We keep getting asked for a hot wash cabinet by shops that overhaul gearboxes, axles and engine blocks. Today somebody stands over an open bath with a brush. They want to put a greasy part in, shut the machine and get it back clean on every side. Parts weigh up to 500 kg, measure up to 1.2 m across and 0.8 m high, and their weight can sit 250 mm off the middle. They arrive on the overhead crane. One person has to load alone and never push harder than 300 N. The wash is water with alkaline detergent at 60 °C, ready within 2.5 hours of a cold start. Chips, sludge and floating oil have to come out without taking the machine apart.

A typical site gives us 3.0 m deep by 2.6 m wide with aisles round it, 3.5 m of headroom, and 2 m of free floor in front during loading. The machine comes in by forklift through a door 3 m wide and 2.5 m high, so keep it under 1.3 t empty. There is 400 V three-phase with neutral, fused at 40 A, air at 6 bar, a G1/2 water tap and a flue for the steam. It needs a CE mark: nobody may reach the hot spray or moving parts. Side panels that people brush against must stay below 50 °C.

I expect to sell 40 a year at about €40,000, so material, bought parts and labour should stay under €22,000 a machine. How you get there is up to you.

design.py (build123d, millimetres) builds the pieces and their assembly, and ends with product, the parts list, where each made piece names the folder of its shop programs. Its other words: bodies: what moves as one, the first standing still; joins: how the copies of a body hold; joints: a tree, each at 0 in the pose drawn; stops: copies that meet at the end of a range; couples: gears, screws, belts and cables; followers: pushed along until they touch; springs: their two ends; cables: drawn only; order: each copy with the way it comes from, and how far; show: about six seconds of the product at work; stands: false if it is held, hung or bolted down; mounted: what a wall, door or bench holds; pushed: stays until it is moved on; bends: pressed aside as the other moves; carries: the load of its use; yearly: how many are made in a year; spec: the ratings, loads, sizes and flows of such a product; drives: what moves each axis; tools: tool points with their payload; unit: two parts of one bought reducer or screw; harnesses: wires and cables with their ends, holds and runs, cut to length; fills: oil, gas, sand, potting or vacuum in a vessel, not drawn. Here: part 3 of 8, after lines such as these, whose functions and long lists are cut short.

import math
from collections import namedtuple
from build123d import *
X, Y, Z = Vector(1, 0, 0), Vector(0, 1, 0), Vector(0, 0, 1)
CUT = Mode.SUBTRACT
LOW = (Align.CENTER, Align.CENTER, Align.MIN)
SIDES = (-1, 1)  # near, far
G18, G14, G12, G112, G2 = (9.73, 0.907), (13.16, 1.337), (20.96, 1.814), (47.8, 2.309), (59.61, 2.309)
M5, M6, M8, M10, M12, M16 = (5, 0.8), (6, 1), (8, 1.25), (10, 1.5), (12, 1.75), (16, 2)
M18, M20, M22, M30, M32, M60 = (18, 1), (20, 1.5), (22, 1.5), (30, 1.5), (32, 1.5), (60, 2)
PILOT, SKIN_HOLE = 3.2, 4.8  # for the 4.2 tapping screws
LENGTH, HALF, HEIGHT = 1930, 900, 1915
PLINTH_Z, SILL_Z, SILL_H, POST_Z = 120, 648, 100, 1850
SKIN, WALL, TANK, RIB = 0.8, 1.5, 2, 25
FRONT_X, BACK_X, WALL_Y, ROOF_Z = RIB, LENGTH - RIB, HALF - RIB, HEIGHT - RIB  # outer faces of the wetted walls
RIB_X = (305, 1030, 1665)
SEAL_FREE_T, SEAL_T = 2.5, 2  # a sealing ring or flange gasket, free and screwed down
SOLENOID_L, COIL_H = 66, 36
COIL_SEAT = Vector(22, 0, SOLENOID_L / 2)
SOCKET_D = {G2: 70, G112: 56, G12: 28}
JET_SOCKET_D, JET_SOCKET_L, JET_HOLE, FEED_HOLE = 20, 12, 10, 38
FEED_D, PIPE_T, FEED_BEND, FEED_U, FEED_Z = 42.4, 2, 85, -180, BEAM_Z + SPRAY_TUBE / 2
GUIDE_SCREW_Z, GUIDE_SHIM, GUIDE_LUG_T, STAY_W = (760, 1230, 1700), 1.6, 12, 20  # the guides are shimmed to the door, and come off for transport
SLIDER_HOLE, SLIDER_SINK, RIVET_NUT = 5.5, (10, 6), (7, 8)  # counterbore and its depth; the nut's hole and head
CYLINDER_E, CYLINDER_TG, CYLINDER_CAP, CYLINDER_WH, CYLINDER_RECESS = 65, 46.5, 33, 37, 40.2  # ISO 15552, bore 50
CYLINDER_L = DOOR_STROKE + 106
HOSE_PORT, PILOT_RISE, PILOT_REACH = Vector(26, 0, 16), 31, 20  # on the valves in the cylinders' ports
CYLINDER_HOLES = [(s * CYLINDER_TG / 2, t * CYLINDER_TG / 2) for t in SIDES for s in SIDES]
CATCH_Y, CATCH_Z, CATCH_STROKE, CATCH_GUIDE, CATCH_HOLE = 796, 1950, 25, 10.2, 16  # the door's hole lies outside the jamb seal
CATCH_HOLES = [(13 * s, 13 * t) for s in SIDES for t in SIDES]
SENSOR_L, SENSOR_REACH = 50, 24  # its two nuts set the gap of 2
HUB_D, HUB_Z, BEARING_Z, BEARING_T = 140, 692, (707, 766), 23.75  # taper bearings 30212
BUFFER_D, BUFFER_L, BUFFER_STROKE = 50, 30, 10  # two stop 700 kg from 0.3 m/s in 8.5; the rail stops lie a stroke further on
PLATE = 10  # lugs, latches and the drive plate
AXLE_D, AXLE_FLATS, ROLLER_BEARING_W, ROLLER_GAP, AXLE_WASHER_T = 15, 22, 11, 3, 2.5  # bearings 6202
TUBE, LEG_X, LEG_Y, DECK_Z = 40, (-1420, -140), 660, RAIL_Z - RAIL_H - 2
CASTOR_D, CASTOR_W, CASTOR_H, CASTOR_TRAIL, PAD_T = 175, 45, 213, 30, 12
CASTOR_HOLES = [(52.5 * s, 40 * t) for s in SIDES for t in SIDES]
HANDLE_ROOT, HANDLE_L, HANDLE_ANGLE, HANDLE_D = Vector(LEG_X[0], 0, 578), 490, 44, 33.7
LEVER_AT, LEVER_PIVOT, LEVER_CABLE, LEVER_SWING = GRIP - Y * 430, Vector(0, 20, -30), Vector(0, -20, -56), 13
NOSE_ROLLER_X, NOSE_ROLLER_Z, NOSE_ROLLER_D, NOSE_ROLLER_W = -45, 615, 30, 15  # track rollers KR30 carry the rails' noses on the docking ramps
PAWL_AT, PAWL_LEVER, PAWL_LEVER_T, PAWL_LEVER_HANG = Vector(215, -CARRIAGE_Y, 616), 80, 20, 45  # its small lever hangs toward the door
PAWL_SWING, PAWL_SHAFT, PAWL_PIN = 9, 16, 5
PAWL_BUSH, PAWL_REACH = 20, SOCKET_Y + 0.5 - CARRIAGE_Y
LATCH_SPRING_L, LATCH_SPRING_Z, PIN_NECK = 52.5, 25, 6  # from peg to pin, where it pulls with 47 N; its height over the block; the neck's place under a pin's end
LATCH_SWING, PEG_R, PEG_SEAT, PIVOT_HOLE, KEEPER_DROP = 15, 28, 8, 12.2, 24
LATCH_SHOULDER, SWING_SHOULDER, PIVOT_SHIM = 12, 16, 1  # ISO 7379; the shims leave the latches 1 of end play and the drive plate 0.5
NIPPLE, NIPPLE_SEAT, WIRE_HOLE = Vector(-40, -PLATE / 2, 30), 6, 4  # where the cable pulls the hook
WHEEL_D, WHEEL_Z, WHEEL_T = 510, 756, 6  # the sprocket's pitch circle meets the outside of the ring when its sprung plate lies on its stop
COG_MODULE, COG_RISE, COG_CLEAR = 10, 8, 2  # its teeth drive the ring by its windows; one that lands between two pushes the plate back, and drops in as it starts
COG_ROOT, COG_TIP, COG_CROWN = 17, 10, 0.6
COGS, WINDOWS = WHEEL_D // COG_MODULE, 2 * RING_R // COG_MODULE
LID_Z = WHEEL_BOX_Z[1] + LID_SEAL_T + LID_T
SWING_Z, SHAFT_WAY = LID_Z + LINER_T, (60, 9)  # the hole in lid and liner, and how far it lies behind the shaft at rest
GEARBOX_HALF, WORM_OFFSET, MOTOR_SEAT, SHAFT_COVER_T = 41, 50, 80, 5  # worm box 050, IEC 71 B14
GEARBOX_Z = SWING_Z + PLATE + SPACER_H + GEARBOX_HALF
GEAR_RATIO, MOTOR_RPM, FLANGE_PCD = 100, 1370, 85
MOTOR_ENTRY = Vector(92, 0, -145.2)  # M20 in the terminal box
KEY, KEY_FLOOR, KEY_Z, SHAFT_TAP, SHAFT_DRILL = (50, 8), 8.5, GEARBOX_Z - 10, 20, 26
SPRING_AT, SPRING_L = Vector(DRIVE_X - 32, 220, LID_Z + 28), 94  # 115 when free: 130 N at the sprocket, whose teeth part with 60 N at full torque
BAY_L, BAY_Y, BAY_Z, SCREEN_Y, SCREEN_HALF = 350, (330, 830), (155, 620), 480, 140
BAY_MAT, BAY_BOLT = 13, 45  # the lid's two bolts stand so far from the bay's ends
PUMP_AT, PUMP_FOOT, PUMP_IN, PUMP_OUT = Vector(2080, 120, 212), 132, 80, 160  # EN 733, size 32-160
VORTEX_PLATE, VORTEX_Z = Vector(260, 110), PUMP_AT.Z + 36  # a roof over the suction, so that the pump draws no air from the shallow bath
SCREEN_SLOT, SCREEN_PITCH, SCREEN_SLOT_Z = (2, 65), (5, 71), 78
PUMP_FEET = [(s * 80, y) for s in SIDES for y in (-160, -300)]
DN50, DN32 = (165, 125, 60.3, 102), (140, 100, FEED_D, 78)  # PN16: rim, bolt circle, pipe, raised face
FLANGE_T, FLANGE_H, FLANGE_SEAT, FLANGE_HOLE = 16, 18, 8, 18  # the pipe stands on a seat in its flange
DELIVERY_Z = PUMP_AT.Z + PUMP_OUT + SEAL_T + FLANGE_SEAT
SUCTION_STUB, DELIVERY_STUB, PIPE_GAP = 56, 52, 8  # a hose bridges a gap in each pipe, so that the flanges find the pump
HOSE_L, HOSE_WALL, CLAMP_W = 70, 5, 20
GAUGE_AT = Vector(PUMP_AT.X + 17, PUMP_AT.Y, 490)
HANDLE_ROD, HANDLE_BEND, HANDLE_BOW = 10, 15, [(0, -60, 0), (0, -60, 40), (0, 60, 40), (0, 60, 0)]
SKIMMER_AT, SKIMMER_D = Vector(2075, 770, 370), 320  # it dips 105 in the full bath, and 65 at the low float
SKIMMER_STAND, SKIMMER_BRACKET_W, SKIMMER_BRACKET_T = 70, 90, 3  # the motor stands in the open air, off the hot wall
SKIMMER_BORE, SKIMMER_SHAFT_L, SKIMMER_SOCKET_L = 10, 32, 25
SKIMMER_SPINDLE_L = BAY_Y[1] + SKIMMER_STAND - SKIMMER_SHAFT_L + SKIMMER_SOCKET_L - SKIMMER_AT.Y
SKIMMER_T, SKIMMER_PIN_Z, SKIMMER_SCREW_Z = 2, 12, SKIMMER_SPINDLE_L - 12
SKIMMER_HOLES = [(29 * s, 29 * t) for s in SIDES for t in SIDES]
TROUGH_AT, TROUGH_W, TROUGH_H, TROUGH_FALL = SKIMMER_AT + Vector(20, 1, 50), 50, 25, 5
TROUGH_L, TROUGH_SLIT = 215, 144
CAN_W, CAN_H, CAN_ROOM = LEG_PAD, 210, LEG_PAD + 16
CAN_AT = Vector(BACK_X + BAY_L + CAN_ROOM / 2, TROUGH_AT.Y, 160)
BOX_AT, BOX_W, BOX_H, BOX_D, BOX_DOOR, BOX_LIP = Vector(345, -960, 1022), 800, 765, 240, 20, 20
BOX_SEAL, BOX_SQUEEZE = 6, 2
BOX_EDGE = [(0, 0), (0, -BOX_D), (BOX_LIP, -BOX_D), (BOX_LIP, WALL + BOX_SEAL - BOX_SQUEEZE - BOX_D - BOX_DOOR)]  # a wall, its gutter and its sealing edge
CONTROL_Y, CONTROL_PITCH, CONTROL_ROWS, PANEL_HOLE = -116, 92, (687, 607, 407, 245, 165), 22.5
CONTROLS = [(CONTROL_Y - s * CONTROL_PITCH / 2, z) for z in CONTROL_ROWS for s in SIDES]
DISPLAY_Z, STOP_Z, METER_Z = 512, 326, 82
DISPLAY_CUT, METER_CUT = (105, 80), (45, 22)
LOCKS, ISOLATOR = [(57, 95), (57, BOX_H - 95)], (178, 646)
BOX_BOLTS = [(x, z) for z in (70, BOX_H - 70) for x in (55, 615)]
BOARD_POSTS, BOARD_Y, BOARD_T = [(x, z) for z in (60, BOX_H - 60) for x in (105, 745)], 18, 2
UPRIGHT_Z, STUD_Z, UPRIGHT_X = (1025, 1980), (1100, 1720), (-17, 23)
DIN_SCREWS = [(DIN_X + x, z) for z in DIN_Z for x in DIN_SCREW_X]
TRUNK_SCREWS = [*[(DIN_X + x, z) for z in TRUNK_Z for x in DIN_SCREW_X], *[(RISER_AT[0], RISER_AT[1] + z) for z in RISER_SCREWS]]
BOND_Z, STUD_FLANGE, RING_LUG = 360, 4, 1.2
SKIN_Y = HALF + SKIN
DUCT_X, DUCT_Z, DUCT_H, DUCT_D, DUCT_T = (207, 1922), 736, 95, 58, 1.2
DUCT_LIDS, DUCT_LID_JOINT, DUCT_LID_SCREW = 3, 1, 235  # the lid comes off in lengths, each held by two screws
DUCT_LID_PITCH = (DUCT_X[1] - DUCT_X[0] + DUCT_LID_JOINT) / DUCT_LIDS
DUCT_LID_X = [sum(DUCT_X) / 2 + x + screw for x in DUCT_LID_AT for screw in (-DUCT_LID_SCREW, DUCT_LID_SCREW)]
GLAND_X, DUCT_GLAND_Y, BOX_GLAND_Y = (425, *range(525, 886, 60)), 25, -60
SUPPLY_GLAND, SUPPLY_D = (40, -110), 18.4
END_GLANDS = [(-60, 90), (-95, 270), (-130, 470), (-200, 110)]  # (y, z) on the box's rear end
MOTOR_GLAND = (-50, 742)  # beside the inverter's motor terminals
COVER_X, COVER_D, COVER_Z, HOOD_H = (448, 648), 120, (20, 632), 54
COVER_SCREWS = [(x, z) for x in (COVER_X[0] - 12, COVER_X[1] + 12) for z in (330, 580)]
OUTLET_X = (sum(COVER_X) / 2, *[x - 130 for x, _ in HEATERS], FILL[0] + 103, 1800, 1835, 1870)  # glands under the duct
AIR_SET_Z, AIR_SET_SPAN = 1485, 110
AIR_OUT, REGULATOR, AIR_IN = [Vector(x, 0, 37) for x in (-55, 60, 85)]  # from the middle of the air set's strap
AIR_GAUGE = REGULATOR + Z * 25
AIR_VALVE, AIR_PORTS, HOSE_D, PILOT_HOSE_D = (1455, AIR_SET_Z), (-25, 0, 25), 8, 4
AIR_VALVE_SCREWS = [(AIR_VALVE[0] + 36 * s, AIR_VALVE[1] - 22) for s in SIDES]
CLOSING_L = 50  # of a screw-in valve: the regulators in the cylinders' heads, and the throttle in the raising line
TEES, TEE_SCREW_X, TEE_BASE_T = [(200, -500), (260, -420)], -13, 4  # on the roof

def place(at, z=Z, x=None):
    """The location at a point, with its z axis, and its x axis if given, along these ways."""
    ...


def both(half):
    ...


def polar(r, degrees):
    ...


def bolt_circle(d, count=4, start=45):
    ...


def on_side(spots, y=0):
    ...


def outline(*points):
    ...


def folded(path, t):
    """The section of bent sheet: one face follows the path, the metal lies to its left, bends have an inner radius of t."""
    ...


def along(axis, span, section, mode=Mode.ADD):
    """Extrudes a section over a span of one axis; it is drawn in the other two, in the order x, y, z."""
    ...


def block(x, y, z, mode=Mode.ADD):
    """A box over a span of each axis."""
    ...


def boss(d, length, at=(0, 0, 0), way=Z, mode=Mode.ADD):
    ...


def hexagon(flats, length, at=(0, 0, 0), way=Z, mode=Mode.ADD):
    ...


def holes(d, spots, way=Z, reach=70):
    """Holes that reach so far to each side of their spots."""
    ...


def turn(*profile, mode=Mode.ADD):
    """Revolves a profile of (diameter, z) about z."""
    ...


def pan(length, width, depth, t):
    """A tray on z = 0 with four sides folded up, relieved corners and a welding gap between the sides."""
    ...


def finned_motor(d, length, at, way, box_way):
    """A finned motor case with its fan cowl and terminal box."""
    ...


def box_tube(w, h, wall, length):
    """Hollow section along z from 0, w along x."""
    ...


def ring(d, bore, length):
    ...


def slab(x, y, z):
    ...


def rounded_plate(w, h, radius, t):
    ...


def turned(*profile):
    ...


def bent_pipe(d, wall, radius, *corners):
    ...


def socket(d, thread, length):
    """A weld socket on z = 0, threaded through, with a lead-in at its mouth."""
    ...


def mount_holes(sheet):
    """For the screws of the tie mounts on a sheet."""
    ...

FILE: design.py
def spring_lug(hole, foot):
    with BuildPart() as lug:
        block(both(18), (foot - SPRING_AT.Z, 16), (0, PLATE))
        holes(hole, [(0, 0)])
    return lug.part


def make_spring_seat():
    return spring_lug(13, SWING_Z + PLATE)


def make_spring_anchor():
    return spring_lug(10, LID_Z)  # M10


def make_drive_shaft():
    """Keyed shaft 25 for the worm box, tapped M8 at its end."""
    shoulder, top = GEARBOX_Z - 46 - WHEEL_Z, GEARBOX_Z + 44 - WHEEL_Z
    with BuildPart() as shaft:
        turn((0, -3), (24, -3), (25, -2.5), (25, WHEEL_T), (35, WHEEL_T), (35, shoulder - 3), (33, shoulder), (24.98, shoulder), (24.98, top - 1), (23, top),
             (8, top), (8, top - SHAFT_TAP), (6.8, top - SHAFT_TAP), (6.8, top - SHAFT_DRILL + 1.2), (0, top - SHAFT_DRILL))
        with BuildSketch(Plane.YZ.offset(KEY_FLOOR)):
            with Locations((0, KEY_Z - WHEEL_Z)):
                SlotOverall(*KEY, rotation=90)
        extrude(amount=5, mode=CUT)
    return shaft.part


def make_shaft_washer():
    return ring(38, 9, 4)


def make_drive_sprocket():
    """The flanks are crowned, so that the windows' edges roll off them."""
    floor, tip = WHEEL_D / 2 - COG_CLEAR, WHEEL_D / 2 + COG_RISE
    root = math.sqrt(floor ** 2 - (COG_ROOT / 2) ** 2)
    with BuildSketch(mode=Mode.PRIVATE) as tooth:
        with BuildLine():
            for s in SIDES:
                SagittaArc((root, s * COG_ROOT / 2), (tip, s * COG_TIP / 2), s * COG_CROWN)
            for x, width in ((root, COG_ROOT), (tip, COG_TIP)):
                Line((x, -width / 2), (x, width / 2))
        make_face()
    with BuildPart() as sprocket:
        with BuildSketch():
            Circle(floor)
            with PolarLocations(0, COGS, 180):
                add(tooth.sketch)
        extrude(amount=WHEEL_T)
        holes(25.2, [(0, 0)])
        holes(110, bolt_circle(290, 6, 0))
    return sprocket.part


# ---------------------------------------------------------------- Service bay, pump pipes and skimmer


def make_bay_wall():
    run = BACK_X + BAY_L - TROUGH_AT.X
    trough = TROUGH_AT.Z - run * math.tan(math.radians(TROUGH_FALL))
    with BuildPart() as wall:
        along("z", BAY_Z, folded([(0, BAY_Y[0]), (BAY_L, BAY_Y[0]), (BAY_L, BAY_Y[1]), (0, BAY_Y[1])], TANK))
        holes(DN50[2] - 4, [(PUMP_AT.X - BACK_X, BAY_Y[0], PUMP_AT.Z)], Y)
        holes(PAWL_SHAFT + 2, [(SKIMMER_AT.X - BACK_X, BAY_Y[1], SKIMMER_AT.Z)], Y)
        block((BAY_L - TANK, BAY_L), (TROUGH_AT.Y - TROUGH_W / 2, TROUGH_AT.Y + TROUGH_W / 2), (trough, trough + TROUGH_H + 1), CUT)
    return wall.part


def make_bay_floor():
    return slab((0, BAY_L), both((BAY_Y[1] - BAY_Y[0]) / 2), (-TANK, 0))


def make_bay_lid():
    half = (BAY_Y[1] - BAY_Y[0]) / 2 + 4
    with BuildPart() as lid:
        along("x", (1, BAY_L + 4), folded([(half, -15), (half, WALL), (-half, WALL), (-half, -15)], WALL))
        holes(6.6, [(BAY_BOLT, 0), (BAY_L - TANK - BAY_BOLT, 0)])
    return lid.part


def make_bay_lug():
    with BuildPart() as lug:
        block((0, BAY_BOLT + 15), both(12.5), (-8, 0))
        holes(M6[0], [(BAY_BOLT, 0)])
    return lug.part


def bay_mat(first, opening, at):
    """On a side of the bay, round what stands out there."""
    with BuildPart() as mat:
        block((first, BAY_L), (0, BAY_MAT), (BAY_Z[0], BAY_Z[1] - 18))
        with Locations((at.X - BACK_X, 0, at.Z)):
            Box(opening, 4 * BAY_MAT, 2 * opening if at.Z - BAY_Z[0] < opening else opening, mode=CUT)
    return mat.part


def make_near_bay_mat():
    return bay_mat(RIB + 5, 76, PUMP_AT)


def make_far_bay_mat():
    return bay_mat(RIB + 5, SKIMMER_BRACKET_W + 6, SKIMMER_AT)


def make_end_bay_mat():
    return slab((0, BAY_MAT), (BAY_Y[0] - BAY_MAT, CAN_AT.Y - CAN_W / 2 - 5), (BAY_Z[0], BAY_Z[1] - 18))


def make_bay_lid_mat():
    with BuildPart() as mat:
        block((RIB + 5, BAY_L), both((BAY_Y[1] - BAY_Y[0]) / 2), (0, BAY_MAT))
        block((BAY_L / 2 - 8, BAY_L / 2 + 8), both(70), (0, BAY_MAT), CUT)  # round the handle
        holes(20, [(BAY_BOLT, 0), (BAY_L - TANK - BAY_BOLT, 0)])
    return mat.part


def make_lid_handle():
    return bent_pipe(HANDLE_ROD, 0, HANDLE_BEND, *HANDLE_BOW)


def make_suction_screen():
    half, leg = SCREEN_HALF, SCREEN_Y - BAY_Y[0] - TANK
    with BuildPart() as screen:
        along("z", (0, 300), folded([(half, -leg), (half, 0), (-half, 0), (-half, -leg)], WALL))
        with BuildSketch(Plane.XZ):
            with Locations((0, SCREEN_SLOT_Z)):
                with GridLocations(*SCREEN_PITCH, 47, 2):
                    Rectangle(*SCREEN_SLOT)
            with Locations((0, 270)):
                SlotOverall(100, 25)  # hand hole
        extrude(amount=WALL, mode=CUT)
        with BuildSketch(Plane.YZ):
            with Locations((-leg / 2, SCREEN_SLOT_Z)):
                with GridLocations(*SCREEN_PITCH, 22, 2):
                    Rectangle(*SCREEN_SLOT)
        extrude(amount=half, both=True, mode=CUT)
    return screen.part


def make_vortex_plate():
    return slab(both(VORTEX_PLATE.X / 2), (0, VORTEX_PLATE.Y), (0, 3))


def make_screen_guide():
    """An angle round a corner of the screen, which slides down in it."""
    with BuildPart() as guide:
        along("z", (0, 150), folded([(0, -20), (0, 0), (-20, 0)], TANK))
    return guide.part


def make_pump_base():
    height, (near, far) = PUMP_AT.Z - PUMP_FOOT, (PUMP_FEET[1][1] - 45, PUMP_FEET[0][1] + 45)
    with BuildPart() as base:
        along("x", (LENGTH - PUMP_AT.X, 120), folded([(far, -height), (far, 0), (near, 0), (near, -height)], 4))
        holes(11, PUMP_FEET)
    return base.part


def pipe_flange(size):
    """Its raised face is z = 0; the pipe is welded into a recess at the back."""
    rim, circle, pipe, face = size
    bore, recess, step = pipe - 2 * PIPE_T, pipe + 0.4, FLANGE_H - FLANGE_T
    with BuildPart() as flange:
        turn((bore, 0), (face, 0), (face, step), (rim, step), (rim, FLANGE_H), (recess, FLANGE_H), (recess, FLANGE_SEAT), (bore, FLANGE_SEAT))
        holes(FLANGE_HOLE, bolt_circle(circle))
    return flange.part


def pipe_gasket(size):
    rim, circle, pipe, _ = size
    with BuildPart() as gasket:
        add(ring(rim, pipe - 2 * PIPE_T, SEAL_FREE_T))
        holes(FLANGE_HOLE, bolt_circle(circle))
    return gasket.part


def make_suction_flange():
    return pipe_flange(DN50)  # PN16 DN50


def make_suction_gasket():
    return pipe_gasket(DN50)


def make_delivery_flange():
    return pipe_flange(DN32)  # PN16 DN32


def make_delivery_gasket():
    return pipe_gasket(DN32)


def make_suction_pipe():
    return ring(DN50[2], DN50[2] - 2 * PIPE_T, SUCTION_STUB)


def make_delivery_stub():
    return ring(FEED_D, FEED_D - 2 * PIPE_T, DELIVERY_STUB)


def delivery_corners():
    return [(0, 0, DELIVERY_STUB + PIPE_GAP), (0, 0, FEED_Z - DELIVERY_Z), (BACK_X - PUMP_AT.X, 0, FEED_Z - DELIVERY_Z)]


def make_delivery_pipe():
    with BuildPart() as pipe:
        add(bent_pipe(FEED_D, PIPE_T, FEED_BEND, *delivery_corners()))
        boss(JET_SOCKET_D, FEED_D, (0, 0, GAUGE_AT.Z - DELIVERY_Z), X, CUT)
    return pipe.part


def make_skimmer_disc():
    return ring(SKIMMER_D, PAWL_SHAFT + 0.5, SKIMMER_T)


def make_skimmer_hub():
    with BuildPart() as hub:
        turn((PAWL_SHAFT, 0), (30, 0), (30, 19), (28, 20), (PAWL_SHAFT, 20))
        holes(PAWL_PIN, [Z * (SKIMMER_PIN_Z - SKIMMER_T)], Y)
    return hub.part


def make_skimmer_spindle():
    """Runs through the bay's wall in a bush and a lip seal; its outer end takes the motor's shaft."""
    d, end, floor = PAWL_SHAFT, SKIMMER_SPINDLE_L, SKIMMER_SPINDLE_L - SKIMMER_SOCKET_L - 2
    with BuildPart() as spindle:
        turn((0, 0), (d - 2, 0), (d, 2), (d, end), (SKIMMER_BORE, end), (SKIMMER_BORE, floor), (SKIMMER_BORE - 0.2, floor), (SKIMMER_BORE - 0.2, floor - 1), (0, floor - 3))
        holes(PAWL_PIN, [Z * SKIMMER_PIN_Z], Y)
        boss(M5[0], d, Z * SKIMMER_SCREW_Z, X, CUT)  # set screw on the shaft's flat
    return spindle.part


def make_skimmer_bracket():
    """The motor seats on z = 0."""
    half = SKIMMER_BRACKET_W / 2
    with BuildPart() as bracket:
        along("y", both(40), folded([(half, -SKIMMER_STAND), (half, 0), (-half, 0), (-half, -SKIMMER_STAND)], SKIMMER_BRACKET_T))
        holes(PAWL_SHAFT + 14, [(0, 0)], Z, 5)
        holes(6, SKIMMER_HOLES, Z, 5)
    return bracket.part


def make_oil_trough():
    half = TROUGH_W / 2
    with BuildPart() as trough:
        along("x", (0, TROUGH_L), folded([(-half, TROUGH_H), (-half, 0), (half, 0), (half, TROUGH_H)], WALL))
        block((0, TROUGH_SLIT), both(4), (0, WALL), CUT)  # the disc runs in this slit
    return trough.part


def make_oil_wiper():
    """A thin lip that leans on one face of the disc."""
    with BuildPart() as wiper:
        along("x", both(TROUGH_SLIT / 2), outline((21, 0), (7, 0), (0.5, 9), (1.7, 9.9), (7.4, 2), (21, 2)))
    return wiper.part


def make_oil_can():
    return box_tube(CAN_W, CAN_W, TANK, CAN_H)


def make_can_shelf():
    half = CAN_ROOM / 2
    with BuildPart() as shelf:
        along("y", both(50), folded([(-half, 60), (-half, -3), (half, -3), (half, 17)], 3))
    return shelf.part


# ---------------------------------------------------------------- Control box, duct and level cover


def make_box_upright():
    depth = -BOX_AT.Y - SKIN_Y
    with BuildPart() as upright:
        along("z", UPRIGHT_Z, folded([(UPRIGHT_X[0], -depth), (UPRIGHT_X[1], -depth), (UPRIGHT_X[1], 0), (UPRIGHT_X[0], 0)], 3))
        holes(9, [(0, 0, z) for z in STUD_Z], Y, 10)
    return upright.part


def make_upright_tie():
    return box_tube(TUBE, TUBE, 2, RIB_X[1] - RIB_X[0] - 3)


def make_box_carrier():
    with BuildPart() as bar:
        block((RIB_X[0] + UPRIGHT_X[1] - BOX_AT.X, RIB_X[1] + UPRIGHT_X[0] - BOX_AT.X), (0, 8), both(20))
        holes(8, [(x, 0, 0) for x, _ in BOX_BOLTS[:2]], Y)  # M8
    return bar.part


def make_box_body():
    with BuildPart() as body:
        along("z", (WALL, BOX_H - WALL), folded([*[(BOX_W - x, y) for x, y in BOX_EDGE[::-1]], *BOX_EDGE], WALL))
        holes(PANEL_HOLE, [(0, y, z) for y, z in [*CONTROLS, (CONTROL_Y, STOP_Z)]], X, 5)  # 22 mm devices
        for z, (w, h) in ((DISPLAY_Z, DISPLAY_CUT), (METER_Z, METER_CUT)):
            with Locations((0, CONTROL_Y, z)):
                Box(10, w, h, mode=CUT)
        holes(9, on_side(BOX_BOLTS), Y)
        holes(20.5, [(BOX_W, y, z) for y, z in [*END_GLANDS, MOTOR_GLAND]], X, 5)  # M20 glands
    return body.part


def box_end(side):
    """The top (1) or bottom (-1), with its share of the lip that the door seals on."""
    path = [(y, -side * inward) for inward, y in BOX_EDGE][::side]
    with BuildPart() as plate:
        along("x", (BOX_LIP + WALL + 0.2, BOX_W - BOX_LIP - WALL - 0.2), folded(path, WALL))
        block((0, BOX_W), (2 * WALL - BOX_D, 0), (0, -side * WALL))
    return plate.part


def make_box_top():
    return box_end(1)


def make_box_bottom():
    with BuildPart() as plate:
        add(box_end(-1))
        holes(20.5, [(x - BOX_AT.X, BOX_GLAND_Y) for x in GLAND_X])  # M20 glands
        holes(32.5, [SUPPLY_GLAND])  # M32 gland
    return plate.part


def make_box_door():
    """Its face lies on z = 0; y points down as it hangs."""
    with BuildPart() as door:
        pan(BOX_W, BOX_H, BOX_DOOR - 2, WALL)
        holes(PANEL_HOLE, [(x - BOX_W / 2, BOX_H / 2 - z) for x, z in [*LOCKS, ISOLATOR]])
    return door.part


def make_box_seal():
    with BuildPart() as seal:
        with BuildSketch():
            RectangleRounded(BOX_W - 2 * BOX_LIP + 16, BOX_H - 2 * BOX_LIP + 16, 8)
            RectangleRounded(BOX_W - 2 * BOX_LIP - 14, BOX_H - 2 * BOX_LIP - 14, 2, mode=CUT)
        extrude(amount=-BOX_SEAL)
    return seal.part


def make_board_post():
    return socket(16, M8, BOARD_Y - WALL)


def make_mounting_board():
    with BuildPart() as board:
        block((BOARD_POSTS[0][0] - 20, BOARD_POSTS[1][0] + 20), (-BOARD_T, 0), (40, BOX_H - 40))
        fillet(board.edges().filter_by(Axis.Y), 4)
        holes(9, on_side(BOARD_POSTS), Y)
        with Locations(*near(DIN_SCREWS, BOARD_T)):
            CounterSinkHole(RIVET_NUT[0] / 2, RIVET_NUT[1] / 2, 5, 90)
        holes(PILOT, on_side(TRUNK_SCREWS), Y)
        mount_holes("Mounting board")
    return board.part


def make_cable_duct():
    """Its back lies on z = 0; y points up as it hangs."""
    middle = sum(DUCT_X) / 2
    with BuildPart() as duct:
        block(both(DUCT_X[1] - middle - DUCT_T), both(DUCT_H / 2), (0, DUCT_D))
        block(both(DUCT_X[1] - middle), both(DUCT_H / 2 - DUCT_T), (DUCT_T, DUCT_D), CUT)
        holes(SKIN_HOLE, [(x - middle, 0) for x in RIB_X])
        holes(20.5, [(x - middle, DUCT_H / 2, DUCT_GLAND_Y) for x in GLAND_X], Y, 5)  # M20 glands
        holes(20.5, [(x - middle, -DUCT_H / 2, DUCT_GLAND_Y) for x in OUTLET_X], Y, 5)
        holes(PILOT, [(x - middle, -DUCT_H / 2, DUCT_D - 7) for x in DUCT_LID_X], Y, 5)
    return duct.part


def make_duct_end():
    return slab(both(DUCT_T / 2), both(DUCT_H / 2), (0, DUCT_D))


def make_duct_lid():
    half, top = DUCT_H / 2 + DUCT_T, DUCT_D + 2 * DUCT_T
    with BuildPart() as lid:
        along("x", both((DUCT_LID_PITCH - DUCT_LID_JOINT) / 2), folded([(half, top - 16), (half, top), (-half, top), (-half, top - 16)], DUCT_T))
        holes(SKIN_HOLE, [(x, -half, DUCT_D - 7) for x in both(DUCT_LID_SCREW)], Y, 5)
    return lid.part


def make_level_cover():
    half = (COVER_X[1] - COVER_X[0]) / 2
    with BuildPart() as cover:
        along("z", COVER_Z, folded([(-half - 22, -DUCT_T), (-half, -DUCT_T), (-half, -COVER_D), (half, -COVER_D), (half, -DUCT_T), (half + 22, -DUCT_T)], DUCT_T))
        for s in SIDES:  # the flanges end above the plinth
            block((s * (half - DUCT_T), s * (half + 22)), (-2 * DUCT_T, 0), (0, PLINTH_Z), CUT)
        holes(SKIN_HOLE, [(x - sum(COVER_X) / 2, 0, z) for x, z in COVER_SCREWS], Y)
    return cover.part


def make_cover_hood():
    """Open and slotted toward the wall, so that it slides over the cable's gland."""
    width, wall, gland = COVER_X[1] - COVER_X[0], -COVER_D / 2, DUCT_GLAND_Y - COVER_D / 2
    with BuildPart() as hood:
        pan(width, COVER_D, HOOD_H, DUCT_T)
        block(both(width / 2), (wall, wall + 2 * DUCT_T), (0, HOOD_H), CUT)
        holes(34, [(0, gland)])
        block(both(17), (wall, gland), (0, DUCT_T), CUT)
    return hood.part


# ---------------------------------------------------------------- Bought: fasteners and bearings

HEX_SIZES = {5: (8, 3.5, 4.7), 6: (10, 4, 5.2), 8: (13, 5.3, 6.8), 10: (16, 6.4, 8.4), 12: (18, 7.5, 10.8), 16: (24, 10, 14.8)}  # flats, head, nut


def make_hex_bolt(d, length):
    with BuildPart() as bolt:
        hexagon(*HEX_SIZES[d][:2])
        boss(d, length, way=-Z)
    return bolt.part


def make_cap_screw(d, length):
    with BuildPart() as screw:
        boss(1.5 * d + 1, d)
        boss(d, length, way=-Z)
        hexagon(round(0.8 * d), d / 2, (0, 0, d), -Z, CUT)
    return screw.part


def make_sunk_screw(d, length):
    with BuildPart() as screw:
        turn((0, 0), (2.24 * d, 0), (d, -0.62 * d), (d, -length), (0, -length))
        hexagon(round(0.6 * d), d / 2, way=-Z, mode=CUT)
    return screw.part


def make_guide_screw():
    with BuildPart() as screw:
        turn((0, 4.4), (5.6, 4.4), (12.7, 1.8), (14, 0.7), (14, 0), (8, 0), (8, -16), (0, -16))
        hexagon(5, 3, Z * 4.4, -Z, CUT)
    return screw.part


def make_tapping_screw(length):
    with BuildPart() as screw:
        turn((0, 3.5), (5.2, 3.5), (8, 2), (8, 0), (4.2, 0), (4.2, 3.4 - length), (0.8, -length), (0, -length))
        block(both(2), both(0.5), (2, 4), CUT)
        block(both(0.5), both(2), (2, 4), CUT)
    return screw.part


def make_shoulder_screw(length):
    top = length + 8
    with BuildPart() as screw:
        turn((0, -16), (10, -16), (10, 0), (12, 0), (12, length), (18, length), (18, top), (0, top))
        hexagon(6, 5, (0, 0, top), -Z, CUT)
    return screw.part


def make_thin_nut(d, flats, height):
    with BuildPart() as nut:
        hexagon(flats, height)
        boss(d, height, mode=CUT)
    return nut.part


def make_nut(d):
    return make_thin_nut(d, HEX_SIZES[d][0], HEX_SIZES[d][2])


def make_lock_nut(d):
    """With a nylon insert."""
    flats, _, height = HEX_SIZES[d]
    with BuildPart() as nut:
        add(make_nut(d))
        turn((d, height), (0.94 * flats, height), (0.8 * flats, height + 0.3 * d), (d, height + 0.3 * d))
    return nut.part

def make_cap_nut():
    """DIN 1587 M8."""
    with BuildPart() as nut:
        hexagon(13, 6.4)
        boss(12.3, 9.8)
        with Locations(Z * 9.8):
            Sphere(12.3 / 2, arc_size1=0, align=LOW)
        boss(M8[0], 9.6, mode=CUT)
    return nut.part


def make_rivet_nut():
    """Its head lies flush under z = 0."""
    body, head = RIVET_NUT
    return turned((5.6, 0), (head, 0), (body, (body - head) / 2), (body, -11.6), (body - 0.8, -12), (5, -12), (5, -6), (5.6, -6))


def make_stud(d, length):
    return turned((0, 0), (d, 0), (d, -length), (0, -length))


def make_box_earth_stud():
    return turned((0, 0), (22, 0), (22, STUD_FLANGE), (8, STUD_FLANGE), (8, STUD_FLANGE + 14), (0, STUD_FLANGE + 14))


def make_necked_pin(length):
    neck = length - PIN_NECK
    with BuildPart() as pin:
        turn((0, 0), (6.4, 0), (PEG_SEAT, 0.8), (PEG_SEAT, neck - 1), (6, neck - 1), (6, neck + 1), (PEG_SEAT, neck + 1), (PEG_SEAT, length - 0.8), (6.4, length), (0, length))
        with PolarLocations(PEG_SEAT / 2, 3):
            Box(0.8, 0.8, 12, rotation=(0, 0, 45), align=LOW, mode=CUT)
    return pin.part


def make_latch_spring():
    """Along z; its eyes lie in the necks of two pins that stand along y."""
    d, wire, slip = 11, 1.4, 1.1
    with BuildPart() as spring:
        add(Pos(0, 0, slip + d / 2 - 1) * ring(d, d - 2 * wire, LATCH_SPRING_L - 2 * slip - d + 2))
        for eye, way in ((slip, 1), (LATCH_SPRING_L - slip, -1)):
            add(place((0, -wire / 2, eye), Y) * ring(d, d - 2 * wire, wire))
            block((0, d / 2 - wire / 2), both(wire / 2), [eye + way * (d / 2 - rise) for rise in (1, 1 - wire)])
    return spring.part


def make_track_roller_stud():
    """KR30; its collar bears on z = 0."""
    with BuildPart() as stud:
        turn((0, -25), (12, -25), (12, 0), (23, 0), (23, 2), (15, 2), (15, NOSE_ROLLER_W - 2), (23, NOSE_ROLLER_W - 2), (23, NOSE_ROLLER_W), (0, NOSE_ROLLER_W))
        hexagon(6, 5, Z * NOSE_ROLLER_W, -Z, CUT)
    return stud.part


def make_track_roller_ring():
    side = [(15.1, 2.05), (23.1, 2.05), (23.1, 0.5), (NOSE_ROLLER_D - 1, 0.5), (NOSE_ROLLER_D, 1)]
    return turned(*side, *[(d, NOSE_ROLLER_W - z) for d, z in side[::-1]])


def make_pawl_bush():
    return ring(PAWL_BUSH, PAWL_SHAFT + 0.15, 20)


def make_buffer():
    stud = [(0, -28), (M10[0], -28), (M10[0], 0)]
    return turned(*stud, (BUFFER_D, 0), (BUFFER_D, BUFFER_L - 2), (BUFFER_D - 4, BUFFER_L), (0, BUFFER_L))


def make_pawl_pin():
    return ring(PAWL_PIN, 3, 30)


def make_pump_hose(pipe):
    """Its bore is the pipe's size rounded down, so that it is pushed on tight."""
    return ring(pipe + 2 * HOSE_WALL, math.floor(pipe), HOSE_L)


def make_hose_clamp(pipe):
    bore = pipe + 2 * HOSE_WALL - 1
    with BuildPart() as clamp:
        boss(bore + 2, CLAMP_W, Z * -CLAMP_W / 2)
        block((0, bore / 2 + 12), both(9), both(CLAMP_W / 2 - 2))
        hexagon(8, 5, (bore / 2 + 7, 9, 0), Y)
        holes(bore, [(0, 0)])
    return clamp.part


def make_shaft_key():
    with BuildPart() as key:
        with BuildSketch():
            SlotOverall(*KEY)
        extrude(amount=7)
    return key.part


def make_drive_spring():
    return ring(18.5, 13.5, SPRING_L)


def make_washer():
    return ring(20, 10.5, 2)


def make_small_washer():
    return ring(16, 8.4, GUIDE_SHIM)


def make_axle_washer():
    return ring(24, 13, AXLE_WASHER_T)


def make_pivot_shim():
    return ring(18, 12.1, PIVOT_SHIM)


def make_roller_inner_ring():
    return ring(21.4, 15, 11)


def make_roller_outer_ring():
    return ring(35, 22, 11)


def make_roller_seal():
    return turned((33.6, 7), (35, 6.2), (35, 0), (31, 0), (31, 5), (25, 5), (25, 0.4), (23.6, 0.4), (20, 2), (23.4, 5), (23.4, 7))


def make_pawl_seal():
    return turned((25, 7), (26, 6.2), (26, 0), (23, 0), (23, 5), (20, 5), (20, 0.4), (18.6, 0.4), (16, 2), (18.4, 5), (18.4, 7))


def make_hub_bearing_cup():
    return turned((92, 0), (107, 0), (110, 1.5), (110, 19), (102, 19))


def make_hub_bearing_cone():
    return turned((60, 1.75), (92.85, 1.75), (101.9, 19), (78, 20), (78, BEARING_T), (64, BEARING_T), (60, BEARING_T - 2))


def make_hub_seal():
    return turned((108.6, 0), (110, 0.8), (110, 9.2), (108.6, 10), (104, 10), (104, 2.5), (86, 2.5), (86, 9.6), (84, 9.6), (80, 7.5), (84, 2), (84, 0))


def make_shaft_seal():
    return turned((50.6, 7), (52, 6.2), (52, 0), (47, 0), (47, 5), (40, 5), (40, 0.4), (38.6, 0.4), (35, 2), (38.4, 5), (38.4, 7))


def make_grease_nipple():
    with BuildPart() as nipple:
        turn((0, -5.5), (8, -5.5), (8, 0), (4.5, 0), (4.5, 5.5), (6.5, 7), (4, 9.5), (0, 9.5))
        hexagon(9, 3)
    return nipple.part


def make_spindle_nut():
    with BuildPart() as nut:
        turn((60, 0), (73, 0), (80, 2), (80, 11), (60, 11))
        with PolarLocations(40, 4):
            Box(6, 7, 24, mode=CUT)
    return nut.part


# ---------------------------------------------------------------- Bought: castors and cable lever


def castor_plate():
    with BuildPart() as plate:
        with BuildSketch():
            RectangleRounded(140, 110, 10)
        extrude(amount=-4)
        holes(11, CASTOR_HOLES)
    return plate.part


def castor_legs(trail, top, span):
    """Two pressed legs from a span of the crown down to the axle bolt."""
    axle = CASTOR_D / 2 - CASTOR_H
    for s in SIDES:
        along("y", (s * 27, s * 31), outline((span[0], top), (-trail - 17, axle - 15), (-trail + 15, axle - 15), (span[1], top - 14), (span[1], top)))
        hexagon(19, 8, (-trail, s * 31, axle), Y * s)
    boss(12, 62, (-trail, -31, axle), Y)


def make_fixed_castor_fork():
    with BuildPart() as fork:
        add(castor_plate())
        castor_legs(0, -4, both(40))
    return fork.part


def make_swivel_castor_plate():
    with BuildPart() as plate:
        add(castor_plate())
        turn((0, -4), (62, -4), (80, -12), (14, -12), (14, -24.2), (22, -24.2), (18, -28), (0, -28))  # upper race and king pin
    return plate.part


def make_swivel_castor_fork():
    with BuildPart() as fork:
        turn((14.2, -12.1), (80, -12.1), (86, -20), (14.2, -20))  # lower race
        block((-55, 43), both(31), (-24, -20))
        castor_legs(CASTOR_TRAIL, -24, (-55, 43))
        along("y", both(26), folded([(-55, -20), (-87, -20), (-112, -30)], 3))
        holes(14.2, [(0, 0)])
    return fork.part


def make_castor_wheel():
    edge = CASTOR_W / 2
    half = [(12.2, 26.8), (30, 26.8), (36, 10), (CASTOR_D - 34, 10), (CASTOR_D - 26, edge), (CASTOR_D - 8, edge), (CASTOR_D, edge - 5)]
    return turned(*half, *[(d, -z) for d, z in half[::-1]])


def make_lever_clamp():
    with BuildPart() as clamp:
        boss(HANDLE_D + 8, 20, (0, -10, 0), Y)
        block(both(9), (LEVER_CABLE.Y, 28), (-62, -18))
        block(both(5.2), (12, 28), (-62, -21), CUT)
        boss(5, 18, LEVER_PIVOT - X * 9, X)
        holes(HANDLE_D, [(0, 0, 0)], Y)
    return clamp.part


def make_lever_blade():
    with BuildPart() as blade:
        along("x", both(5), outline((15, -24), (30, -24), (60, -40), (175, -52.5), (175, -59), (55, -52), (12, -60), (12, -45)))
        holes(5.2, [LEVER_PIVOT], X)
    return blade.part


def make_cable_adjuster():
    with BuildPart() as adjuster:
        boss(6, 22, way=-Z)
        hexagon(8, 8)
        holes(2.5, [(0, 0)])
        boss(5.2, 7, (0, 0, 1), mode=CUT)
    return adjuster.part


def make_cable_nipple():
    with BuildPart() as nipple:
        boss(NIPPLE_SEAT - 0.1, PLATE)
        holes(1.8, [(0, 0, PLATE / 2)], X)
    return nipple.part


def make_pawl_lever():
    """Its handle leans 15 degrees off the wall."""
    way = Vector(polar(1, -PAWL_LEVER_HANG)) - Z * math.tan(math.radians(15))
    with BuildPart() as handle:
        turn((0, 0), (11, 0), (11, 28), (14, 30), (22, PAWL_LEVER - 12), (22, PAWL_LEVER), (0, PAWL_LEVER))
        fillet(handle.edges().sort_by(Axis.Z)[-1], 8)
    with BuildPart() as lever:
        boss(30, PAWL_LEVER_T)
        fillet(lever.edges().sort_by(Axis.Z)[0], 3)
        add(place(Z * (PAWL_LEVER_T / 2 + 3), way.normalized()) * handle.part)
        holes(PAWL_SHAFT + 0.05, [(0, 0)])
        holes(PAWL_PIN, [Z * PAWL_LEVER_T / 2], Y, 16)
    return lever.part


# ---------------------------------------------------------------- Bought: air and sensors


def make_cylinder_barrel():
    """ISO 15552, bore 50; the front cap's face is z = 0, the ports G1/4 face +x."""
    with BuildPart() as body:
        for z in (-CYLINDER_CAP, -CYLINDER_L):
            block(both(CYLINDER_E / 2), both(CYLINDER_E / 2), (z, z + CYLINDER_CAP))
        fillet(body.edges().filter_by(Axis.Z), 6.5)
        with BuildSketch(Plane.XY.offset(-CYLINDER_CAP)):
            RectangleRounded(CYLINDER_E - 3, CYLINDER_E - 3, 8)
            with PolarLocations(CYLINDER_E / 2 - 1.5, 4):
                Rectangle(6, 5.2, mode=CUT)  # sensor slots
        extrude(amount=2 * CYLINDER_CAP - CYLINDER_L)
        boss(40, CYLINDER_L + 31, (0, 0, -CYLINDER_L - 4))
        boss(50, CYLINDER_L - 2 * CYLINDER_CAP, (0, 0, -CYLINDER_CAP), -Z, CUT)
        holes(20.2, [(0, 0)])
        holes(8, [(x, y, z) for x, y in CYLINDER_HOLES for z in (0, -CYLINDER_L)], Z, 16)
        holes(G14[0], [(CYLINDER_E / 2, 0, z) for z in (-CYLINDER_CAP / 2, CYLINDER_CAP / 2 - CYLINDER_L)], X, 10)
    return body.part


def make_cylinder_rod():
    """The shoulder under the thread M16 x 1.5 is z = 0."""
    foot = CYLINDER_CAP - CYLINDER_L - CYLINDER_WH
    return turned((0, foot), (49.8, foot), (49.8, foot + 40), (20, foot + 40), (20, 0), (16, 0), (16, 31), (14, 32), (0, 32))


def port_valve(pilot_way):
    """A banjo valve with a push-in port for the hose, a smaller one for the pilot line, and a setting screw."""
    with BuildPart() as valve:
        boss(G14[0], 8, way=-Z)
        hexagon(17, 6)
        boss(16, 38)
        boss(9, 46)
        boss(14, HOSE_PORT.X, HOSE_PORT, -X)
        boss(HOSE_D, 16, HOSE_PORT, -X, CUT)
        boss(9, PILOT_REACH, Z * PILOT_RISE, pilot_way)
        boss(PILOT_HOSE_D, 11, Z * PILOT_RISE + pilot_way * PILOT_REACH, -pilot_way, CUT)
    return valve.part


def make_throttle():
    return port_valve(-X)


def make_check_valve():
    """Traps the air under the piston until the lowering line's pressure opens it."""
    return port_valve(X)


def make_catch_cylinder():
    """Compact cylinder, bore 25; its front face is z = 0."""
    with BuildPart() as body:
        with BuildSketch():
            RectangleRounded(39.5, 39.5, 4)
        extrude(amount=-64)
        boss(25, CATCH_STROKE + 10, (0, 0, -14), -Z, CUT)
        holes(10.1, [(0, 0)], Z, 15)
        holes(5, CATCH_HOLES, Z, 12)
        boss(14, 20, (-18, 0, -30), -X)  # push-in 8
        boss(HOSE_D, 16, (-38, 0, -30), X, CUT)
        block(both(5), (-30, -19), (-64, -8))  # twin reed switch: the pin is in the door, or drawn back
    return body.part


def make_catch_pin():
    return turned((0, -24), (24.9, -24), (24.9, -14), (10, -14), (10, 29), (7, 31), (0, 31))


def make_air_set():
    """Shut-off valve and filter-regulator G1/4 on a wall strap; the wall is z = 0, y points up."""
    with BuildPart() as unit:
        block(both(10), both(AIR_SET_SPAN / 2 + 10), (0, 2))
        block((AIR_OUT.X, REGULATOR.X), both(20), (2, 60))
        with Locations(REGULATOR):
            Box(50, 50, 50)
        boss(42, 87, REGULATOR, -Y)  # bowl
        boss(30, 48, REGULATOR, Y)  # knob
        boss(G14[0], 12, AIR_IN, -X, CUT)
        boss(G14[0], 12, AIR_OUT, X, CUT)
        boss(G18[0], 8, AIR_GAUGE, -Z, CUT)
        holes(SKIN_HOLE, [(0, s * AIR_SET_SPAN / 2) for s in SIDES], Z, 3)
    return unit.part


def make_air_gauge():
    return turned((0, -7), (G18[0], -7), (G18[0], 0), (14, 0), (14, 20), (50, 20), (50, 46), (44, 46), (44, 44), (0, 44))


def make_air_valve():
    """Manifold with the door's 5/3 valve and the catch's 3/2 valve."""
    with BuildPart() as manifold:
        block(both(45), both(35), (0, 22))
        for x, reach in ((-13, 94), (13, 44)):
            block((x - 11, x + 11), both(44), (22, 57))
            block((x - 10, x + 10), (-94, reach), (26, 54))  # coils
        boss(G14[0], 10, (45, 0, 11), -X, CUT)
        holes(G14[0], [(x, 35, 11) for x in AIR_PORTS], Y, 10)
        holes(4.5, [(x - AIR_VALVE[0], z - AIR_VALVE[1]) for x, z in AIR_VALVE_SCREWS])
    return manifold.part


def make_air_fitting():
    with BuildPart() as fitting:
        turn((6, -8), (G14[0], -8), (G14[0], 0), (14, 0), (14, 18), (HOSE_D, 18), (HOSE_D, 2), (6, 2))
        add(make_thin_nut(12, 17, 8))
    return fitting.part


def make_closing_regulator():
    """Between a cylinder's head and its throttle, so that the pilot line is tapped at the full pressure."""
    with BuildPart() as valve:
        boss(G14[0], 8, way=-Z)
        hexagon(19, CLOSING_L)
        boss(G14[0], 10, Z * CLOSING_L, -Z, CUT)
        holes(6, [(0, 0)])
    return valve.part


def make_lift_throttle():
    """Meters the air into the cylinders, so that the door rises evenly with no back pressure."""
    with BuildPart() as valve:
        turn((6, -8), (G14[0], -8), (G14[0], 0), (18, 0), (18, CLOSING_L - 14), (14, CLOSING_L - 14), (14, CLOSING_L), (HOSE_D, CLOSING_L), (HOSE_D, CLOSING_L - 16), (6, CLOSING_L - 16))
        add(make_thin_nut(12, 19, 8))
        boss(10, 12, (6, 0, 26), X)  # needle and lock nut
    return valve.part


def make_air_tee():
    with BuildPart() as tee:
        block((TEE_SCREW_X - 7, 7), both(7), (0, TEE_BASE_T))
        holes(SKIN_HOLE, [(TEE_SCREW_X, 0)])
        boss(14, 48, (0, -24, 10), Y)
        boss(13, 24, (0, 0, 10), X)
        holes(HOSE_D, [(0, 0, 10)], Y)
        boss(HOSE_D - 2, 24, (0, 0, 10), X, CUT)
        boss(HOSE_D, 16, (8, 0, 10), X, CUT)
    return tee.part


def proximity_switch(d, reach, tail):
    """Its threaded barrel reaches through a wall whose face is z = 0."""
    return turned((0, -reach), (d, -reach), (d, tail), (8, tail), (8, tail + 4), (0, tail + 4))


def make_door_sensor():
    return proximity_switch(M18[0], SENSOR_REACH, SENSOR_L - SENSOR_REACH)


def make_basket_sensor():
    with BuildPart() as sensor:
        add(proximity_switch(M30[0], 40, 20))
        hexagon(41, 4, way=-Z)
    return sensor.part


# ---------------------------------------------------------------- Bought: tank fittings; each seats on z = 0


def make_heater():
    with BuildPart() as heater:
        boss(G2[0], 22, way=-Z)
        hexagon(75, 18)
        boss(50, 14, Z * 18)
        for size, low, high in ((96, 32, 80), (93, 80, 82), (96, 82, 104)):  # terminal box, seam and cover
            add(Pos(Z * low) * rounded_plate(size, size, size / 2 - 24, high - low))
        chamfer(heater.edges().group_by(Axis.Z)[-1], 4)
        for s in SIDES:  # the cover's screws
            boss(10, 4, (-27 * s, 27 * s, 104))
        hexagon(22, 22, (-46, 0, 60), -X)  # gland
        for angle in (0, 120, 240):
            add(Rot(0, 0, angle) * bent_pipe(8.5, 0, 10, (17, -11, -20), (17, -11, -720), (17, 11, -720), (17, 11, -20)))
        boss(8, 300, (1, 12.6, -20), -Z)  # the cut-out's pocket, brazed to an element
    return heater.part


def make_blanking_cap():
    return turned((0, -20), (G112[0], -20), (G112[0], 0), (90, 0), (90, 9), (84, 12), (0, 12))


def make_screw_plug():
    with BuildPart() as plug:
        turn((0, -16), (G12[0], -16), (G12[0], 0), (28, 0), (28, 4), (0, 4))
        hexagon(22, 10)
    return plug.part


def make_sealing_ring(thread):
    return ring(SOCKET_D[thread] - 1, math.ceil(thread[0]) + 0.2, SEAL_FREE_T)


def make_sensor_seal():
    return ring(40, M30[0] + 0.2, SEAL_FREE_T)


def make_overflow_elbow():
    """Its spout points along x."""
    with BuildPart() as elbow:
        add(bent_pipe(G112[0], 4, 40, (0, 0, -19), (0, 0, 60), (110, 0, 60)))
        add(make_thin_nut(G112[0] - 2, 55, 12))
    return elbow.part


def make_pump_gauge():
    with BuildPart() as gauge:
        turn((0, -12), (G14[0], -12), (G14[0], 0), (14, 0), (14, 14), (62, 14), (62, 38), (68, 38), (68, 44), (58, 44), (58, 42), (0, 42))
        hexagon(17, 10)
    return gauge.part


def make_float_switch():
    with BuildPart() as switch:
        turn((0, -125), (17, -125), (17, -70), (10, -70), (10, -16), (G12[0], -16), (G12[0], 0), (12, 0), (12, 30), (0, 30))
        hexagon(27, 10)
    return switch.part


def make_probe():
    with BuildPart() as probe:
        turn((0, -150), (6, -150), (6, -14), (G12[0], -14), (G12[0], 0), (14, 0), (14, 30), (56, 30), (56, 70), (44, 80), (0, 80))
        hexagon(27, 10)
    return probe.part


def make_fill_elbow():
    with BuildPart() as elbow:
        add(bent_pipe(G12[0], 3, 30, (0, 0, -14), (0, 0, 68), (84, 0, 68)))
        add(make_thin_nut(G12[0] - 2, 27, 8))
    return elbow.part


def make_fill_solenoid():
    """Its pipe runs along z, the armature's tube stands toward +x."""
    with BuildPart() as valve:
        hexagon(27, SOLENOID_L)
        boss(40, 38, COIL_SEAT, -X)
        boss(14, COIL_H - 6, COIL_SEAT, X)
        holes(G12[0], [(0, 0, 0), (0, 0, SOLENOID_L)], Z, 15)
        holes(13, [(0, 0)])
    return valve.part


def make_fill_coil():
    with BuildPart() as coil:
        add(rounded_plate(36, 30, 4, COIL_H))
        boss(14, COIL_H - 6, mode=CUT)
    return coil.part


def make_fill_strainer():
    with BuildPart() as strainer:
        boss(G12[0], 13, way=-Z)
        hexagon(27, 14)
        boss(30, 58, (0, 0, 10))
        hexagon(32, 18, (0, 0, 62))
        boss(22, 36, (0, 0, 45), Vector(-1, 0, -1).normalized())  # sieve
        holes(G12[0], [(0, 0, 80)], Z, 15)
        holes(13, [(0, 0)])
    return strainer.part


def make_drain_valve():
    """Its pipe runs along z, the stem along x."""
    with BuildPart() as valve:
        boss(G112[0], 19, way=-Z)
        hexagon(55, 97)
        boss(66, 50, (0, 0, 23))
        boss(24, 50, (0, 0, 48), X)
        holes(38, [(0, 0, 40)])
        holes(G112[0], [(0, 0, 97)], Z, 19)
        with Locations((0, 0, 48)):
            Sphere(28.1, mode=CUT)
        boss(12.2, 50, (0, 0, 48), X, CUT)
    return valve.part


def make_drain_handle():
    with BuildPart() as handle:
        with Locations((0, 0, 48)):
            Sphere(28)
        boss(12, 58, (0, 0, 48), X)
        holes(38, [(0, 0, 48)], Y)
        block((54, 58), (-12, 150), (37, 59))
    return handle.part


def make_hatch_knob():
    with BuildPart() as knob:
        turn((10, 0), (24, 0), (26, 18), (62, 24), (62, 36), (54, 40), (0, 40), (0, 30), (10, 30))
        holes(16, [(x, y, 30) for x, y in bolt_circle(72, 7)], Z, 12)
    return knob.part


def make_nozzle():
    with BuildPart() as nozzle:
        turn((6, -9), (G14[0], -9), (G14[0], 0), (12, 0), (12, 16), (2.8, 16), (2.8, 10), (6, 8))
        add(make_thin_nut(8, 14, 7))
        block(both(6), both(0.8), (13, 16), CUT)
    return nozzle.part


# ---------------------------------------------------------------- Bought: motors


def make_gearbox_housing():
    """Worm box 050: the output runs along z, the worm along y."""
    seat = Vector(WORM_OFFSET, -MOTOR_SEAT, 0)
    with BuildPart() as housing:
        block((-60, 84), both(60), both(24))
        for x in ((-60, -53), (77, 84)):
            block(x, both(48), both(40))  # feet
        boss(104, 2 * GEARBOX_HALF, (0, 0, -GEARBOX_HALF))
        boss(70, 88, (0, 0, -44))
        boss(36, 22, seat, Y)
        boss(105, 8, seat, Y)
        boss(70, 3, seat, Y, CUT)
        boss(20.4, 40, seat, Y, CUT)
        boss(22.4, 94, seat + Y * 40, Y, CUT)
        holes(6.6, [seat + Vector(x, 0, z) for x, z in bolt_circle(FLANGE_PCD)], Y, 8)
        holes(8, [(x, y, z) for x, y in bolt_circle(FLANGE_PCD) for z in both(GEARBOX_HALF)], Z, 12)
        holes(40.2, [(0, 0)])
        holes(77.8, [(0, 0)], Z, 10.1)
    return housing.part


def make_shaft_cover():
    with BuildPart() as cover:
        turn((70.4, 0), (102, 0), (102, SHAFT_COVER_T), (56, SHAFT_COVER_T), (52, 22), (0, 22), (0, 20), (48.4, 20), (52.4, 3.2), (70.4, 3.2))
        holes(9, bolt_circle(FLANGE_PCD, 2))
    return cover.part


def make_gearbox_output():
    with BuildPart() as shaft:
        boss(40, 92, (0, 0, -46))
        boss(77, 20, (0, 0, -10))  # worm wheel
        holes(25, [(0, 0)])
        block((0, 15.8), both(4), both(46), CUT)
    return shaft.part


def make_gearbox_worm():
    with BuildPart() as worm:
        turn((14, 4), (20, 4), (20, 40.1), (22, 40.1), (22, 133.9), (0, 133.9), (0, 30), (14, 30))
        block((0, 9.3), both(2.5), (0, 30), CUT)
    return worm.part


def make_drive_motor():
    """IEC 71 B14; the flange's face is z = 0."""
    with BuildPart() as motor:
        boss(70, 2.5)
        boss(105, 25, way=-Z)
        finned_motor(138, 188, (0, 0, -25), -Z, X)
        holes(6, bolt_circle(FLANGE_PCD), Z, 11)
        boss(M20[0], 10, MOTOR_ENTRY, mode=CUT)
        holes(14.2, [(0, 0)], Z, 60)
        boss(62.6, 60, (0, 0, -59.8), -Z, CUT)
    return motor.part


def make_drive_motor_shaft():
    with BuildPart() as shaft:
        boss(14, 89.9, (0, 0, -59.9))
        boss(62, 59.8, (0, 0, -59.9), -Z)  # rotor
        block((0, 9), both(2.5), (6, 26))  # key
    return shaft.part


def make_pump():
    """Close-coupled end-suction pump 32-160; the suction faces +y, the delivery up."""
    with BuildPart() as pump:
        boss(220, 70, (0, -35, 0), Y)
        fillet(pump.edges().filter_by(GeomType.CIRCLE), 14)
        boss(66, PUMP_IN, way=Y)
        boss(DN50[0], FLANGE_T, (0, PUMP_IN, 0), -Y)
        boss(46, PUMP_OUT)
        boss(DN32[0], FLANGE_T, (0, 0, PUMP_OUT), -Z)
        boss(140, 95, way=-Y)  # lantern
        boss(44, 12, (-6, -65, 86), X)  # lifting eye
        holes(22, [(0, -65, 88)], X, 6)
        finned_motor(195, 310, (0, -95, 0), -Y, Z)
        block(both(100), (PUMP_FEET[1][1] - 20, PUMP_FEET[0][1] + 20), (-PUMP_FOOT, 12 - PUMP_FOOT))
        block(both(45), (PUMP_FEET[1][1], PUMP_FEET[0][1]), (-PUMP_FOOT, -60))
        boss(190, 44, (0, -22, 0), Y, CUT)
        boss(54, PUMP_IN, way=Y, mode=CUT)
        boss(36, PUMP_OUT, mode=CUT)
        boss(24.2, 200, way=-Y, mode=CUT)
        holes(FLANGE_HOLE, [(x, PUMP_IN, z) for x, z in bolt_circle(DN50[1])], Y, FLANGE_T)
        holes(FLANGE_HOLE, [(x, y, PUMP_OUT) for x, y in bolt_circle(DN32[1])], Z, FLANGE_T)
        holes(12, [(x, y, -PUMP_FOOT) for x, y in PUMP_FEET], Z, 12)
    return pump.part


def impeller(d, width, blades, shaft, length):
    """A bladed disc above z = 0 on a shaft that runs down."""
    with BuildPart() as rotor:
        boss(d, 3)
        with PolarLocations(0.33 * d, blades):
            Box(0.3 * d, 2, width, rotation=(0, 0, 25), align=LOW)
        boss(shaft, length, way=-Z)
    return rotor.part


def make_pump_impeller():
    return impeller(160, 18, 6, 24, 189.9)
